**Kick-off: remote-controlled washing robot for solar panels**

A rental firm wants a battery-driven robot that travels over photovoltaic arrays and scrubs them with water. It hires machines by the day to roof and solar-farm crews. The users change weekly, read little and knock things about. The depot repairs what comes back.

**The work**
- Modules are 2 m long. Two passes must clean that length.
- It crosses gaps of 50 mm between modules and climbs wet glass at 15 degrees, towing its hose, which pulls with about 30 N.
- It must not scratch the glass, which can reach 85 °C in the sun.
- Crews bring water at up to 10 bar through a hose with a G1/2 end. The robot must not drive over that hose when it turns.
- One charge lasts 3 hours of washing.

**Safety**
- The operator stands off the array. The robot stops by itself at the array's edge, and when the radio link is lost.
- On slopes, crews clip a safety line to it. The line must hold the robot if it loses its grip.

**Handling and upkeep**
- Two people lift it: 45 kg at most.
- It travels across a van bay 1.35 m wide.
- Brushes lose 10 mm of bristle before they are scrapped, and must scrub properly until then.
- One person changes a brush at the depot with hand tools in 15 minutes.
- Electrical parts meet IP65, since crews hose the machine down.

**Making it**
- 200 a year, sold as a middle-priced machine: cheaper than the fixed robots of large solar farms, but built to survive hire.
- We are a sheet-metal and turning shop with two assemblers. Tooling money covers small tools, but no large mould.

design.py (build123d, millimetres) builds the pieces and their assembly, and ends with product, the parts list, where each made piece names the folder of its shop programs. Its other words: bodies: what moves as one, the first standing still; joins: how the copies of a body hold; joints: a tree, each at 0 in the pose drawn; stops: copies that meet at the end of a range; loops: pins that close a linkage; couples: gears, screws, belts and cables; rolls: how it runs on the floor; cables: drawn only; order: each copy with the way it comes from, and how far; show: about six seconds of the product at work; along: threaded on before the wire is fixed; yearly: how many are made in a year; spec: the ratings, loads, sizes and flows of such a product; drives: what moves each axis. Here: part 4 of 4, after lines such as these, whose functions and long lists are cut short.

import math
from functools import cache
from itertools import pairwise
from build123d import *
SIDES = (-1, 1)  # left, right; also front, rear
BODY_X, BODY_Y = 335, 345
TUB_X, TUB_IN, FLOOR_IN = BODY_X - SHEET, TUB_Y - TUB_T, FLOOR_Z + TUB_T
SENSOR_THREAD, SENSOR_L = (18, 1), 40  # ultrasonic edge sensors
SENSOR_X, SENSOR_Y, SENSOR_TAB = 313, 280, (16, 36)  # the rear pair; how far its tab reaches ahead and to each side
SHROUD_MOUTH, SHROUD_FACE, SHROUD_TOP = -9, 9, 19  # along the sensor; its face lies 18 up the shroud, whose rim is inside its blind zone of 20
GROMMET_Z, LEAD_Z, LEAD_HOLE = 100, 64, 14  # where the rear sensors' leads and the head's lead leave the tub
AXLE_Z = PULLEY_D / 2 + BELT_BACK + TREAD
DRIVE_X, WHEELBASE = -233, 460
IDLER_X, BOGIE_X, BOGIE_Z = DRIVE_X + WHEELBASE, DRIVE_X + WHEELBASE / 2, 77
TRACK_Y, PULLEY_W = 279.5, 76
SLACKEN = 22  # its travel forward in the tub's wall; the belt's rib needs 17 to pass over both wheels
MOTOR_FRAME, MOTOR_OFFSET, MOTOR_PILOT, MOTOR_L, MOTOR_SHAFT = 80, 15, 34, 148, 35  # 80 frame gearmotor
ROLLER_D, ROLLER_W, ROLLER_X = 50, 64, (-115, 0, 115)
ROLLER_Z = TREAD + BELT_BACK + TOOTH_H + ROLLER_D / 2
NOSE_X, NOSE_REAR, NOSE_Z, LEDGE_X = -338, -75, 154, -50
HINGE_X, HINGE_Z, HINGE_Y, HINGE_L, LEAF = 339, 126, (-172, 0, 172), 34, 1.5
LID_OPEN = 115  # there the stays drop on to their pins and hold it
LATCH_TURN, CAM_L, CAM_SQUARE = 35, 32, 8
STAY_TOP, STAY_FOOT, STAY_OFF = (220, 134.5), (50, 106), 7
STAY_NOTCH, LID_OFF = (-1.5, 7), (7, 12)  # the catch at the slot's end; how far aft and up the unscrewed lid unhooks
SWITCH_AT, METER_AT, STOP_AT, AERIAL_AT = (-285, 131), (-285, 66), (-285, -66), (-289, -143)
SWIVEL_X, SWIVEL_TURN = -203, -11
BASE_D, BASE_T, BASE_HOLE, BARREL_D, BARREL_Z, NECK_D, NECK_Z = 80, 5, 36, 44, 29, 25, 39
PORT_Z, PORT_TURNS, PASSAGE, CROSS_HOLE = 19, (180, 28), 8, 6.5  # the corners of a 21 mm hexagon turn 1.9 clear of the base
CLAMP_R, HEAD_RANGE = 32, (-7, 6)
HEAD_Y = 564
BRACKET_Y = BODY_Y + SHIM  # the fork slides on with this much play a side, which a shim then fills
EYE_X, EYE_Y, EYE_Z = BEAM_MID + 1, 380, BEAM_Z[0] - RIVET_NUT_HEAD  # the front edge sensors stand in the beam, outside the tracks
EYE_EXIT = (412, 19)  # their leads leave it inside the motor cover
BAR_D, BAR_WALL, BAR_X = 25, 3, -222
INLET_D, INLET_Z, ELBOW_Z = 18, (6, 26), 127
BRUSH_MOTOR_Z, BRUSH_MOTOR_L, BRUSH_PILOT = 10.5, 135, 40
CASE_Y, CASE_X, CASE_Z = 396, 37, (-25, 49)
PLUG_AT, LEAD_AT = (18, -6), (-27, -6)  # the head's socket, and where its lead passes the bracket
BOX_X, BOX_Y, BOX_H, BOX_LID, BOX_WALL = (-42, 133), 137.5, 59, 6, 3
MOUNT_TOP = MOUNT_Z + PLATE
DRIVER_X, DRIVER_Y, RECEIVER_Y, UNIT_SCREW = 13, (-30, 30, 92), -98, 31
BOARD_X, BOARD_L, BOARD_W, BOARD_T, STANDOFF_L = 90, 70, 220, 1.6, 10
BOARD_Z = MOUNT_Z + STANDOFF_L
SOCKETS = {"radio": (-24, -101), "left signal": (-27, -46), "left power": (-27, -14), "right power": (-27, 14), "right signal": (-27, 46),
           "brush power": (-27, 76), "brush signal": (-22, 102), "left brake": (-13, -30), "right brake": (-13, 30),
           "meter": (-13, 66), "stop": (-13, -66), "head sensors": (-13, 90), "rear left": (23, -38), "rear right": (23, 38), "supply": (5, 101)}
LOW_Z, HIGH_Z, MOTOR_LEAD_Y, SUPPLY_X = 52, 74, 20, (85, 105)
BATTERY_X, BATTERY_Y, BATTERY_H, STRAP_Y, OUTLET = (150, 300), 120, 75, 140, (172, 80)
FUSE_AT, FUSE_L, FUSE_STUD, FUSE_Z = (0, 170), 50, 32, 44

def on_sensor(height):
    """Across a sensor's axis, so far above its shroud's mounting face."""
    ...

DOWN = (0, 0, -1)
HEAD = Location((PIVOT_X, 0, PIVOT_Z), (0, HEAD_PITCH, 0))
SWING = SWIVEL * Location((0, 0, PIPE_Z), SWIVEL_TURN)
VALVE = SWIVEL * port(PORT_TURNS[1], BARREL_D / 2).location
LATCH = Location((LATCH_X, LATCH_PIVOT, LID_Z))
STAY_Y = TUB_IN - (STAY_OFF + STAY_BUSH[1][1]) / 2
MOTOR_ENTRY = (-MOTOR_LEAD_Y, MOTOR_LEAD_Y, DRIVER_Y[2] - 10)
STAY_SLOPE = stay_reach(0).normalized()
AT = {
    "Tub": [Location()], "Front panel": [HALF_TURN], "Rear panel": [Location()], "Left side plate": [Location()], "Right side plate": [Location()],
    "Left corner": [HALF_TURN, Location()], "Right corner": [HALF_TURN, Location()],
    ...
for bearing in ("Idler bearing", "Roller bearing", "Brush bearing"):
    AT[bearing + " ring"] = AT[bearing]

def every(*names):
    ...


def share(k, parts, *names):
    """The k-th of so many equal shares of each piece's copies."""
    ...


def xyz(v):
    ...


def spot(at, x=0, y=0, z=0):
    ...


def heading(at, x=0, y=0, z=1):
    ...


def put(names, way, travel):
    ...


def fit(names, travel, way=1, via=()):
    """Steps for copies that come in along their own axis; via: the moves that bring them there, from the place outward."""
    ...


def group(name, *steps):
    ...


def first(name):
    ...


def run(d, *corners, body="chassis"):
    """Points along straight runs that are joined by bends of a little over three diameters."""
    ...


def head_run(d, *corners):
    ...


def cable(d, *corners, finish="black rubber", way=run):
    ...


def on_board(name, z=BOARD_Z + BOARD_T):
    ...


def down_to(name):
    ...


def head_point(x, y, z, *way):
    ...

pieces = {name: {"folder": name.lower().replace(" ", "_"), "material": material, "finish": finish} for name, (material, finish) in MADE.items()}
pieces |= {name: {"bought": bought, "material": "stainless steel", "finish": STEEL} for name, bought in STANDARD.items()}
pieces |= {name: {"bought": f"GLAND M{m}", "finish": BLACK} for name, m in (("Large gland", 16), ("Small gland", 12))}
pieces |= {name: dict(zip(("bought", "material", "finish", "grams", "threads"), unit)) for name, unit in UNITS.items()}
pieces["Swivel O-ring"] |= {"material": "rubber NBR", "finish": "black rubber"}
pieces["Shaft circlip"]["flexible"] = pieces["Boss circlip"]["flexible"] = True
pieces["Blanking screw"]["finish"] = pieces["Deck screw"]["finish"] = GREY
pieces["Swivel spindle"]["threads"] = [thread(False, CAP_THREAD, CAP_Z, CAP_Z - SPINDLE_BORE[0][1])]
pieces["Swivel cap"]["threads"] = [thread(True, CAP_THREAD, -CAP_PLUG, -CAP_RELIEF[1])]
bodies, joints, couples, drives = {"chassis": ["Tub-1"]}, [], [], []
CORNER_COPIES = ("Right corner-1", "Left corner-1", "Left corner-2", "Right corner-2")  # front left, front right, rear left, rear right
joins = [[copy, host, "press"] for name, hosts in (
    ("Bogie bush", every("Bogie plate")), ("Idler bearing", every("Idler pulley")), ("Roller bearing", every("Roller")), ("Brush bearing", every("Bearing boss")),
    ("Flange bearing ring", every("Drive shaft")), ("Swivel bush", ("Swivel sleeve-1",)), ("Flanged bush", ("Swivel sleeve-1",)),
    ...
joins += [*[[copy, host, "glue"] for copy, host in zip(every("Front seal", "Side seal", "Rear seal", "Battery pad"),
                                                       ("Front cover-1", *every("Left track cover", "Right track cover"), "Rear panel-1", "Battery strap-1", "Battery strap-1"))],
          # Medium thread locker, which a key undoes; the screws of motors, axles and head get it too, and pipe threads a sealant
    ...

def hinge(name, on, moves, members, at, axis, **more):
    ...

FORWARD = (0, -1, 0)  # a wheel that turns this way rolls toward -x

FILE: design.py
for k, (s, side) in enumerate(zip(SIDES, ("left", "right"))):
    hinge(f"{side} track", "chassis", f"{side} drive", share(k, 2, "Drive pulley", "Drive shaft", "Track gearmotor shaft", "Drive key", "Set screw", "Pulley clip", "Flange bearing ring", "Shaft circlip"),
          (DRIVE_X, s * TRACK_Y, AXLE_Z), FORWARD)
    hinge(f"{side} idler", "chassis", f"{side} idler wheel", share(k, 2, "Idler pulley", "Idler bearing"), (IDLER_X, s * TRACK_Y, AXLE_Z), FORWARD)
    # The taut belt ends the bogie's swing
    hinge(f"{side} rocker", "chassis", f"{side} bogie", share(k, 2, "Bogie plate", "Bogie bush", "Roller axle", "Roller bearing ring", "Roller sleeve", "Roller screw"),
          (BOGIE_X, s * TRACK_Y, BOGIE_Z), FORWARD, range=[-1.5, 1.5], holds_by="load")
    couples.append({"follows": f"{side} idler", "drive": f"{side} track", "between": [f"Idler pulley-{k + 1}", f"Drive pulley-{k + 1}"], "belt": f"Track belt-{k + 1}"})
    # 0.32 N m x 30 x 0.85, peak at the drivers' limit of 7 A; 3000 rpm / 30 moves the belt 30 m a minute. Both belts pull 339 N.
    # The soft zigzag tread, loaded with 0.7 g a mm2, is bought to a friction of 0.5 on wet glass. On 15 degrees the belts carry 342 N (the brush 52) and grip with 171 N;
    # the climb asks 151 (slope 106, hose 30, brush 15), and they slip from 17.5 degrees. With their own drag (55) and a start at 0.3 m/s2 (12) the motors give 218 N.
    drives.append({"joint": f"{side} track", "by": share(k, 2, "Track gearmotor", "Track gearmotor shaft"), "rated": 8.1, "peak": 10.7, "speed": 600, "brake": True})
    for n, x in enumerate(ROLLER_X):
        name = f"{side} roller {n + 1}"
        hinge(name, f"{side} bogie", name + " wheel", share(3 * k + n, 6, "Roller", "Roller bearing"), (BOGIE_X + x, s * TRACK_Y, ROLLER_Z), FORWARD)
        couples.append({"follows": name, "drive": f"{side} track", "between": [f"Roller-{3 * k + n + 1}", f"Drive pulley-{k + 1}"], "belt": f"Track belt-{k + 1}"})
hinge("head setting", "chassis", "head", every(
    "Head beam", "Head bracket", "Cable bracket", "Idle plate", "Drive plate", "Beam washer", "Beam bolt", "Bearing boss", "Boss screw", "Brush bearing", "Boss circlip", "Brush belt",
    "Brush gearmotor", "Brush motor washer", "Brush motor screw", "Belt guard", "Guard screw", "Motor cover", "Rivet nut", "Motor cover screw", "Brush socket", "Socket nut", "Brush plug",
    "Bracket grommet", "Hood", "Hood rib", "Hood screw", "Spray bar", "Inlet socket", "Nozzle boss", "Bar plug", "Nozzle", "Elbow")
    + share(0, 2, "Edge sensor", "Sensor shroud", "Shroud screw") + ["Lead grommet-2"],
    spot(HEAD), (0, 1, 0), range=list(HEAD_RANGE), holds_by=["Mount washer-2", "Head bracket-1"])
hinge("brush", "head", "brush roller", every("Brush roller", "Idle stub", "Drive stub", "Brush pin", "Brush bearing ring", "Stub washer", "Stub bolt", "Brush key")
      + share(0, 2, "Brush pulley", "Pulley washer", "Pulley screw"), spot(AT["Brush roller"][0]), (0, 1, 0))
hinge("brush motor", "head", "brush motor shaft", ["Brush gearmotor shaft-1", *share(1, 2, "Brush pulley", "Pulley washer", "Pulley screw")], spot(AT["Brush gearmotor"][0]), (0, 1, 0))
couples.append({"follows": "brush motor", "drive": "brush", "between": ["Brush pulley-2", "Brush pulley-1"], "belt": "Brush belt-1"})
# 0.48 N m x 6 x 0.9 at 500 rpm
drives.append({"joint": "brush", "by": every("Brush gearmotor", "Brush gearmotor shaft"), "rated": 2.6, "peak": 5, "speed": 3000, "brake": False})
hinge("swivel", "chassis", "pipe", every("Swivel sleeve", "Swivel bush", "Flanged bush", "Swing pipe", "Hose coupling"), spot(SWING), (0, 0, 1))
hinge("valve", "chassis", "valve handle", ["Valve lever-1"], spot(AT["Valve lever"][0]), (0, 0, 1), range=[-90, 0], holds_by=["Valve-1", "Valve lever-1"])
hinge("lid", "chassis", "battery lid", every("Lid", "Hinge flap", "Hinge rivet", "Latch case", "Latch screw") + every("Stay bush", "Stay washer", "Stay nut", "Stay screw")[1::2],
      (HINGE_X, 0, HINGE_Z), (0, 1, 0), range=[0, LID_OPEN], after={"latch": LATCH_TURN - 90, "swivel": 90}, holds_by="hand")
hinge("latch", "battery lid", "latch lever", every("Latch handle", "Latch cam", "Cam washer", "Cam screw"), spot(LATCH), (0, 0, 1),
      range=[LATCH_TURN - 90, LATCH_TURN], holds_by=["Latch case-1", "Latch handle-1"])
loops, stops = [], [{"joint": "head setting", "at": end, "between": ["Head bracket-1", "Mount bolt-2"]} for end in HEAD_RANGE]
for k, (s, side) in enumerate(zip(SIDES, ("left", "right"))):
    hinge(f"{side} stay", "battery lid", f"{side} stay bar", [f"Lid stay-{k + 1}"], spot(AT["Lid stay"][k]), (0, 1, 0))
    loops.append({"between": [f"{side} stay bar", "chassis"], "type": "slot", "at": [STAY_FOOT[0], s * STAY_Y, STAY_FOOT[1]], "axis": [0, 1, 0], "along": [STAY_SLOPE.X, 0, STAY_SLOPE.Y]})
    stops.append({"joint": "lid", "at": LID_OPEN, "between": [f"Lid stay-{k + 1}", f"Stay bush-{2 * k + 1}"]})

UP, AFT, AHEAD = (0, 0, 1), (1, 0, 0), (-1, 0, 0)
order = [first("Tub-1"), *fit(every("Floor stud"), 20, -1), *fit(every("Bridge nut", "Strap nut"), 10), *fit(every("Grommet"), 10)]
order += [group(f"sensor {n}", first(f"Sensor shroud-{n}"), *fit([f"Edge sensor-{n}"], 14)) for n in range(1, 5)]
SENSOR_STEPS = [put(f"@sensor {n}", heading(at, z=-1), 55) for n, at in enumerate(AT["Edge sensor"], 1)]
for k, (e, end) in enumerate(zip(SIDES, ("front", "rear"))):
    extra = fit(["Lead grommet-1"], 10) if e < 0 else [*fit(every("Hinge nut", "Shroud nut"), 6), *SENSOR_STEPS[2:], *fit(share(1, 2, "Shroud screw"), 14)]
    order += [group(f"{end} end", first(f"{end.title()} panel-1"), *fit(share(k, 2, "Panel stud"), 16, -1), *fit(share(k, 2, "Deck nut"), 10), *extra),
              put(f"@{end} end", (e, 0, 0), 50), *fit(share(k, 2, "Panel nut"), 12, via=[(-e * 20, 0, 0), (0, 0, 100)])]
for k, s in enumerate(SIDES):
    order += [{"put": share(k, 2, "Track gearmotor", "Track gearmotor shaft"), "path": [[0, -s * 40, 0], [0, 0, 110]]}, *fit(share(k, 2, "Gearmotor screw"), 16)]
order += [group("bridge", first("Swivel bridge-1"), *fit(every("Swivel nut"), 10)), put("@bridge", UP, 40), *fit(every("Bridge screw"), 14, via=[(120, 0, 0), (0, 0, 60)])]

for k, (s, side) in enumerate(zip(SIDES, ("left", "right"))):
    def own(*names):
        return share(k, 2, *names)

    out, back = (0, s, 0), (0, -s, 0)
    pivot, idler = (f"Track axle-{2 * k + n}" for n in (1, 2))
    idler_parts = [idler, f"Axle spacer-{2 * k + 2}", f"Inner axle screw-{2 * k + 2}", *own("Idler pulley", "Idler bearing", "Idler bearing ring", "Idler sleeve", "Inner tensioner")]
    # The flange bearing is pressed on its shaft on the bench, and stays there when a belt is changed
    order += [group(f"{side} flange", first(*own("Flange plate")), *fit(own("Flange stud"), 24, -1), put(own("Flange bearing", "Flange bearing ring"), out, 30)),
              group(f"{side} drive", first(*own("Drive shaft")), put(own("Drive key"), UP, 10), put(own("Drive pulley"), out, 110), {"put": own("Pulley clip"), "path": [[0, 0, -20], [0, s * 30, 0]]},
                    put(f"@{side} flange", out, 25), put(own("Shaft circlip"), out, 15)),
              put(f"@{side} drive", out, 40),
              group(f"{side} wheel", first(*own("Idler pulley")), *fit(own("Idler bearing", "Idler bearing ring"), 30, -1)),
              group(f"{side} idler", first(idler), put(f"Idler sleeve-{2 * k + 1}", out, 90), put(f"@{side} wheel", out, 90), put(f"Idler sleeve-{2 * k + 2}", out, 25),
                    put(f"Axle spacer-{2 * k + 2}", out, 10)),
              put(f"@{side} idler", out, 30), put(own("Inner tensioner"), back, 20)]
    for n in range(3 * k + 1, 3 * k + 4):
        order.append(group(f"roller {n}", first(f"Roller-{n}"), *fit(share(n - 1, 6, "Roller bearing", "Roller bearing ring"), 25, -1), put(f"Roller axle-{n}", out, 70),
                           *fit(share(n - 1, 6, "Roller sleeve"), 20)))
    order += [group(f"{side} bogie", first(f"Bogie plate-{2 * k + 1}"), put(f"Bogie bush-{2 * k + 1}", back, 8), *[put(f"@roller {3 * k + n}", out, 20) for n in (1, 2, 3)],
                    put(f"Bogie plate-{2 * k + 2}", out, 20), put(f"Bogie bush-{2 * k + 2}", out, 8), *fit(own("Roller screw"), 16), put(pivot, back, 90), put(f"Axle spacer-{2 * k + 1}", out, 10)),
              put(f"@{side} bogie", out, 30), *fit(own("Inner axle screw"), 24),
              *fit(own("Stay screw")[:1], 22), *[step for name in ("Stay bush", "Stay washer", "Stay nut") for step in fit(own(name)[:1], 20)],
              put(own("Track belt"), out, 110) | {"aside": dict.fromkeys(idler_parts, [-SLACKEN, 0, 0])},
              group(f"{side} side", first(f"{side.title()} side plate-1"), *fit(own("Corner nut"), 10, via=[(0, s * 25, 0)])),
              put(f"@{side} side", out, 45), put(own("Pivot washer"), out, 10), put(own("Tensioner"), out, 25),
              put(f"Tension nut-{2 * k + 1}", UP, 90), put(f"Tension nut-{2 * k + 2}", out, 20), *fit(own("Outer axle screw"), 24)]
for n, corner in enumerate(CORNER_COPIES):
    order += [group(f"corner {n + 1}", first(corner), *fit(share(n, 4, "Mount nut"), 10)), put(f"@corner {n + 1}", (0, SIDES[n % 2], 0), 30)]
HEAD_UP, HEAD_AFT = heading(HEAD), heading(HEAD, 1, 0, 0)
order += [
    # With the frame tight and the belts still slack, each drive shaft and its flange bearing are fixed where the gearmotor holds them
    *fit(every("Corner screw"), 40), *fit(every("Flange nut"), 14), *fit(every("Set screw"), 12), *fit(every("Blanking screw"), 12), *fit(every("Tension screw"), 85),
    group("panel", first("Mounting plate-1"), *fit(every("Standoff"), 14, -1), put(every("Motor driver", "Radio receiver"), UP, 20), *fit(every("Driver screw"), 10),
          put("Controller board-1", UP, 20), *fit(every("Board screw"), 10)),
    group("box", first("Control box-1"), put("@panel", UP, 70), *fit(every("Plate screw"), 12), *fit(every("Large gland", "Small gland"), 12),
          put("Control box lid-1", UP, 10), *fit(every("Box screw"), 20)),
    put(every("Left track cover", "Right track cover"), UP, 20), *fit(every("Deck screw"), 12), put(every("Ferrule"), UP, 10), put(every("Handle"), UP, 15),
    *[step for k, s in enumerate(SIDES) for step in fit(share(k, 2, "Handle screw"), 26, via=[(0, s * 25, 0)])],
    group("nose", first("Front cover-1"), put("Isolator-1", DOWN, 45), put(every("Isolator nut", "Aerial", "Battery meter", "Stop button"), UP, 45), *fit(every("Meter nut", "Aerial nut", "Stop nut"), 45)),
    put("@nose", UP, 50), *fit(every("Cover screw"), 10), {"put": ["@box"], "path": [[0, 0, 16], [22, 0, 0], [0, 0, 95]]},
    put("Fuse holder-1", UP, 110), put("Battery tray-1", UP, 110), *fit(every("Floor nut"), 14), put("Battery-1", UP, 110),
    group("strap", first("Battery strap-1"), put(every("Battery pad"), DOWN, 85)), put("@strap", UP, 110), *fit(every("Strap screw"), 90), *fit(["Battery plug-1"], 12),
    put("Front seal-1", UP, 20), put(every("Side seal"), UP, 20), put("Rear seal-1", UP, 20),
    group("lid", first("Lid-1"), put(every("Latch case", "Latch handle"), UP, 30), *fit(every("Latch screw"), 25), put("Latch cam-1", DOWN, 10),
          *fit(["Cam washer-1"], 8), *fit(["Cam screw-1"], 14), *[put(share(n, 3, "Hinge leaf", "Hinge flap"), AFT, 15) for n in range(3)], *fit(every("Hinge rivet"), 10),
          *fit(every("Stay screw")[1::2], 22), *fit(every("Stay bush")[1::2], 20), *[put(copy, (0, -s, 0), 15) for s, copy in zip(SIDES, every("Lid stay"))],
          *fit(every("Stay washer")[1::2], 12), *fit(every("Stay nut")[1::2], 12)),
    # The lid's stays slide in under the front cover and drop over their foot pins; its hinges are screwed on from outside
    {"put": ["@lid"], "path": [[LID_OFF[0], 0, 0], [0, 0, LID_OFF[1]], xyz(Vector(STAY_SLOPE.X, 0, STAY_SLOPE.Y) * 120), [0, 0, 60]]}, *fit(every("Hinge screw"), 10),
    # The pipe threads of spray bar, socket and bosses are tapped after welding
    group("hood", first("Hood-1"), put(every("Hood rib"), [-c for c in HEAD_UP], 30), put("Spray bar-1", [-c for c in HEAD_AFT], 30), put("Inlet socket-1", HEAD_UP, 12),
          *fit(every("Nozzle boss"), 12), *fit(every("Bar plug", "Nozzle", "Elbow"), 16)),
    # The pins stay in the stubs. A worn roller slides off the drive stub once the idle plate, with its stub, is unbolted
    *[group(name.lower(), first(f"{name}-1"), *fit(share(k, 2, "Brush pin"), 50)) for k, name in enumerate(("Idle stub", "Drive stub"))],
    group("roller", first("Brush roller-1"), put("@idle stub", (0, -1, 0), 50), put("@drive stub", (0, 1, 0), 50)),
    *[group(name.lower(), first(f"{name}-1"), *fit(share(k, 2, "Bearing boss"), 10), *fit(share(k, 2, "Boss screw"), 16), *fit(share(k, 2, "Brush bearing", "Brush bearing ring"), 20),
            *fit(share(k, 2, "Boss circlip"), 14)) for k, name in enumerate(("Idle plate", "Drive plate"))],
    group("motor cover", first("Motor cover-1"), *fit(["Brush socket-1"], 24), *fit(["Socket nut-1"], 20)),
    group("belt drive", first("Brush belt-1"), put("Brush pulley-1", HEAD_AFT, 80), put("Brush pulley-2", [-c for c in HEAD_AFT], 60)),
    group("head", first("Head beam-1"), put(every("Head bracket", "Cable bracket"), HEAD_AFT, 20), *fit([*every("Rivet nut"), "Lead grommet-2"], 14),
          *SENSOR_STEPS[:2], *fit(share(0, 2, "Shroud screw"), 14),
          put("@hood", HEAD_UP, 100), *fit(every("Hood screw"), 14), put("@idle plate", (0, -1, 0), 20), put("@roller", (0, 1, 0), 40), put("@drive plate", (0, 1, 0), 50),
          *fit(every("Beam washer", "Stub washer"), 10), *fit(every("Beam bolt", "Stub bolt"), 30),
          put(every("Brush gearmotor", "Brush gearmotor shaft"), (0, -1, 0), 45), *fit(every("Brush motor washer"), 8), *fit(every("Brush motor screw"), 20), put("Brush key-1", HEAD_UP, 10),
          put("@belt drive", (0, 1, 0), 30), *fit(every("Pulley washer"), 8), *fit(every("Pulley screw"), 14),
          put("Belt guard-1", (0, 1, 0), 45), *fit(every("Guard screw"), 50), put("@motor cover", HEAD_AFT, 90), *fit(every("Motor cover screw"), 14)),
    put("@head", AHEAD, 70), *fit(every("Mount washer")[::2], 10), *fit(every("Mount bolt")[::2], 24), put(every("Mount shim"), UP, 60),
    *fit(every("Mount washer")[1::2], 10), *fit(every("Mount bolt")[1::2], 24),
    put("Bracket grommet-1", [-c for c in HEAD_UP], 40), *fit(["Brush plug-1"], 12),
    # The valve is screwed in on the bench, where it can turn; the fitting turns clear of the base and its bolts
    group("swivel", first("Swivel base-1"), put("Swivel spindle-1", UP, 10), put(every("Valve", "Valve lever"), heading(VALVE), 12)),
    put("@swivel", UP, 20), *fit(every("Swivel bolt"), 20), *fit(["Push fitting-1"], 12), put("Thrust washer-1", UP, 50), *[put(copy, UP, 40) for copy in every("Swivel O-ring")],
    group("pipe", first("Swivel sleeve-1"), put("Swing pipe-1", heading(SWING, 1, 0, 0), 15), put("Swivel bush-1", DOWN, 12), put("Flanged bush-1", UP, 12), *fit(["Hose coupling-1"], 25)),
    put("@pipe", UP, 50), put("Swivel cap-1", UP, 15),
]

# Supply rails
#   Battery, 25.2 V (21 to 29.4), 19 A rated, 29 A peak, 30 A fuse: pack, fuse holder, isolator, board J1, and back to the pack; 4 mm2 wires.
#   Tracks, 25.2 V, 14 A peak, behind the 30 A relay K1: a 15 A fuse and an XT30 plug for each driver.
#   Brush, 25.2 V, 14.2 A peak, behind the 30 A relay K2: a 20 A fuse and an XT30 plug.
#     Each of these two rails has a suppressor diode and is precharged through a 60 ohm PTC thermistor; the processor reads it, closes its relay when it is charged,
#     and will not start if it stayed live after a stop. Into a shorted rail the thermistor heats, throttles itself to about 60 mA (1.6 W) and bears that for good.
#   Control, 25.2 V behind a 2 A fuse: meter, the stop contact. 5 V, 0.5 A (U1): receiver. 3.3 V (U2): processor and inertial sensor.
#   Sensors, 25.2 V, 0.16 A, from the control rail through a self-resetting 0.3 A fuse and a diode: the four edge sensors.
#   Run, 25.2 V, 0.7 A, behind the receiver's stop contact and, in series, the stop button on the front cover: both relay coils, the drivers' enable inputs, and each brake through its own 0.5 A fuse.
# Loads and inputs
#   Track motors (5.3 A, limited to 7) and brush motor (7.4 A, limited to 14.2): phases and Hall signals in one cable from each motor's driver.
#   Drivers: enable, speed, direction and tacho by a signal lead from the board. Brakes, 0.3 A each: low-side switches Q2 and Q3. Warning lamp in the meter: Q4.
#   Edge sensors: four optocoupled 24 V inputs, on above 7 V, that bear the full battery voltage; the front pair has screened cores in the brush motor's plug and lead.
#     A sensor gives 24 V only while an echo comes from 30 to 65 away, so no glass, a clogged shroud, a dead sensor and a cut or earthed lead all stop the robot.
#     The front pair leads the drive axle by 147 and the centre of mass by 280. With the brush past the edge, 15 degrees downhill and the hose pulling, the belts
#     brake at (0.5 x 394 - 106 - 30) / 41.6 = 1.47 m/s2. At the 18 m a minute that the inertial sensor allows downhill, the robot stops in 115 (60 to tell a gap
#     from the edge, 24 of delay, 31 of slide). From the full 30 m a minute it would take 185, and on fouled glass of 0.4 at 18 m a minute 170: it still stays on.
#     Reverse is held to 6 m a minute with the brush stopped: it takes 74 of the 86 by which the rear pair leads the idler axle.
#   Stop: the transmitter's stop button, or loss of radio, opens the receiver's contact; the front cover's button breaks the same line. Without the processor, that disables the drivers, opens both relays
#     and lets the brakes fall in; no turning motor can feed the run rail. The hand transmitter is not drawn
DRIVER_END, DRIVER_TOP, ABOVE_MOTORS = DRIVER_X - 27, MOUNT_TOP + 22, 118
MOTOR_END, SENSOR_TOP, PLUG_Y, AISLE_Y = TUB_IN - MOTOR_L, spot(AT["Edge sensor"][-1], z=SENSOR_L)[2], BATTERY_Y - 8, 177
SUPPLY_Y, SWITCH_POLES = on_board("supply")[1], [(SWITCH_AT[0] + 22, SWITCH_AT[1] + s * 7, NOSE_Z - 34) for s in SIDES]
HOSE_END = SWIVEL_X - BARREL_D / 2 - 8
EYE_TOP = on_sensor(SHROUD_FACE + SENSOR_L).origin + Vector(EYE_X, 0, EYE_Z)
LEAD_X, PLUG_LEAD_Y, SOCKET_TAIL = -BODY_X - 21.2, CASE_Y - 14, HEAD_Y - BRUSH_MOTOR_L - 22.1
cables = [
    {"d": 12, "finish": "#1747d6 plastic", "through": [  # the link hose; it is cut 15 longer than drawn, for the head's lowest setting
        ["chassis", [HOSE_END, 0, NOSE_Z + PORT_Z], AHEAD], ["chassis", [HOSE_END - 29, 0, NOSE_Z + PORT_Z], AHEAD],
        head_point(-48, 0, 128, -0.95, 0, 0.3), head_point(BAR_X + 52, 0, ELBOW_Z, -1, 0, 0), head_point(BAR_X + 27, 0, ELBOW_Z, -1, 0, 0)]},
    cable(5, (OUTLET[0] + 4, PLUG_Y, OUTLET[1]), (OUTLET[0] + 4, FUSE_AT[1], OUTLET[1]), (OUTLET[0] + 4, FUSE_AT[1], FUSE_Z), (FUSE_AT[0] + FUSE_L / 2, FUSE_AT[1], FUSE_Z), finish="red plastic"),
    cable(5, (FUSE_AT[0] - FUSE_L / 2, FUSE_AT[1], FUSE_Z), (-100, FUSE_AT[1], FUSE_Z), (-180, *SWITCH_POLES[0][1:]), SWITCH_POLES[0], finish="red plastic"),
    cable(5, SWITCH_POLES[1], (-190, *SWITCH_POLES[1][1:]), (-120, AISLE_Y, HIGH_Z), (SUPPLY_X[0], AISLE_Y, LOW_Z), (SUPPLY_X[0], BOX_Y - 10, LOW_Z), (SUPPLY_X[0] + 5, SUPPLY_Y + 12, LOW_Z),
          (SUPPLY_X[0] + 5, SUPPLY_Y, BOARD_Z + BOARD_T + 2.5), finish="red plastic"),
    cable(5, (OUTLET[0] - 4, PLUG_Y, OUTLET[1]), (OUTLET[0] - 4, AISLE_Y, OUTLET[1]), (135, AISLE_Y, LOW_Z), (SUPPLY_X[1], AISLE_Y, LOW_Z), (SUPPLY_X[1], BOX_Y - 10, LOW_Z),
          (SUPPLY_X[1] - 5, SUPPLY_Y + 12, LOW_Z), (SUPPLY_X[1] - 5, SUPPLY_Y, BOARD_Z + BOARD_T + 2.5)),
    *[cable(4, (DRIVER_X + 20, SOCKETS[name][1], DRIVER_TOP), (DRIVER_X + 20, SOCKETS[name][1], HIGH_Z), *down_to(name), finish="red plastic" if "power" in name else "grey plastic")
      for name in ("radio", "left signal", "left power", "right power", "right signal", "brush power", "head sensors", "brush signal")],
    {"d": 8, "finish": "black rubber", "through": [  # the head's lead
        *run(8, (DRIVER_END, MOTOR_ENTRY[2], LOW_Z), (-174, MOTOR_ENTRY[2], LOW_Z), (-174, 0, 104), (-262, 0, 104), (-300, 0, LEAD_Z), (LEAD_X, 0, LEAD_Z), (LEAD_X, 50, LEAD_Z)),
        *head_run(8, (LEAD_AT[0], BRACKET_Y - 40, LEAD_AT[1]), (LEAD_AT[0], PLUG_LEAD_Y, LEAD_AT[1]), (PLUG_AT[0] - 19, PLUG_LEAD_Y, PLUG_AT[1]))]},
    cable(7, (-PLUG_AT[0], HEAD_Y - BRUSH_MOTOR_L, PLUG_AT[1]), (-PLUG_AT[0], SOCKET_TAIL, PLUG_AT[1]), (PLUG_AT[0] - 10, SOCKET_TAIL, PLUG_AT[1]), way=head_run),
    *[cable(4, (EYE_TOP.X, s * EYE_Y, EYE_TOP.Z), (EYE_TOP.X, s * EYE_Y, EYE_EXIT[1] + 2.1), *past, (EYE_TOP.X + 3 * (s - 1), EYE_EXIT[0], EYE_EXIT[1] + s * 2.1),
            (PLUG_AT[0] + s * 2.1, EYE_EXIT[0], EYE_EXIT[1] + s * 2.1), (PLUG_AT[0] + s * 2.1, EYE_EXIT[0], PLUG_AT[1] + 8), way=head_run)
      for s, past in zip(SIDES, ([(EYE_TOP.X - 6, 0, EYE_EXIT[1] - 2.1)], []))],
    cable(4, (METER_AT[0] + 14, METER_AT[1], 122), (-165, METER_AT[1], 122), (-165, METER_AT[1], HIGH_Z), *down_to("meter")),
    cable(4, (STOP_AT[0] + 11, STOP_AT[1], 122), (-165, STOP_AT[1], 122), (-165, STOP_AT[1], HIGH_Z), *down_to("stop")),
    cable(3, (*AERIAL_AT, NOSE_Z - 12), (*AERIAL_AT, ABOVE_MOTORS), (-182, AERIAL_AT[1], ABOVE_MOTORS), (-182, RECEIVER_Y - 10, LOW_Z), (DRIVER_END, RECEIVER_Y - 10, LOW_Z)),
]
for s, side in zip(SIDES, ("left", "right")):
    brake, rear = SOCKETS[f"{side} brake"][1], on_board(f"rear {side}")[0]
    cables += [
        cable(8, (DRIVE_X, s * MOTOR_END, LOW_Z), (DRIVE_X, s * MOTOR_LEAD_Y, LOW_Z), (DRIVER_END, s * MOTOR_LEAD_Y, LOW_Z)),
        cable(4, (DRIVE_X, s * MOTOR_END, HIGH_Z), (DRIVE_X, brake, HIGH_Z), *down_to(f"{side} brake")),
        cable(4, (SENSOR_X, s * SENSOR_Y, SENSOR_TOP), (SENSOR_X, s * SENSOR_Y, GROMMET_Z), (SENSOR_X, s * AISLE_Y, GROMMET_Z), (rear, s * AISLE_Y, GROMMET_Z), (rear, s * AISLE_Y, HIGH_Z),
              *down_to(f"rear {side}"))]

product = {
    "name": "Solar panel cleaning robot", "yearly": 200,
    "pieces": pieces, "bodies": bodies, "joins": joins, "joints": joints, "couples": couples, "drives": drives, "loops": loops, "stops": stops, "cables": cables, "order": order,
    "rolls": {"along": [-1, 0, 0], "wheels": [["left track", "Drive pulley-1"], ["right track", "Drive pulley-2"]]},
    "show": [{"move": {"head setting": 4}, "seconds": 0.5}, {"move": {"head setting": -3}, "seconds": 0.7},
             {"move": {"roll": 500, "brush": 1800, "swivel": 60}, "seconds": 2.2, "steady": True},
             {"move": {"roll": 100, "brush": 3600, "swivel": -120}, "seconds": 2.2, "steady": True},
             {"move": {"brush": 3960, "swivel": 0}, "seconds": 0.8}],
    "spec": {"grams": 41600,
             "size": [None, 1200, None], "volts": 25.2, "run_hours": 3,
             # Washing along a row at 15 m a minute: brush 125, tracks 43, brakes 15, controls 7; nine tenths of the pack's 806 Wh last 3.8 hours, and 3 once it has aged to 80%
             "watts": 190,
             "ip": 65,  # of each electric part or its box; the tub round them is splash-proof and drains
             "loads": [{"on": "Hose coupling-1", "newtons": 30, "way": [0, 0, -1]}, *[{"on": copy, "newtons": 205, "way": [0, 0, 1]} for copy in every("Handle")],
                       # On a slope a taut safety line is clipped to a handle: twice the 136 N of slope and hose, should all grip be lost
                       {"on": "Handle-1", "newtons": 275, "way": [1, 0, 0]}, {"on": "Handle-2", "newtons": 275, "way": [0, 1, 0]}],
             "flows": [{"of": "water", "bar": 10, "in": spot(AT["Hose coupling"][0], z=35), "out": spot(AT["Push fitting"][0], z=22), "bore": 6},
                       {"of": "water", "bar": 10, "in": spot(AT["Hose coupling"][0], z=35), "out": spot(VALVE, z=46), "open": {"valve": -90}, "shut": {"valve": 0}, "bore": 6},
                       {"of": "water", "bar": 10, "in": spot(HEAD, BAR_X + 38, 0, ELBOW_Z), "out": spot(AT["Nozzle"][0], z=5), "bore": 3}]},
}
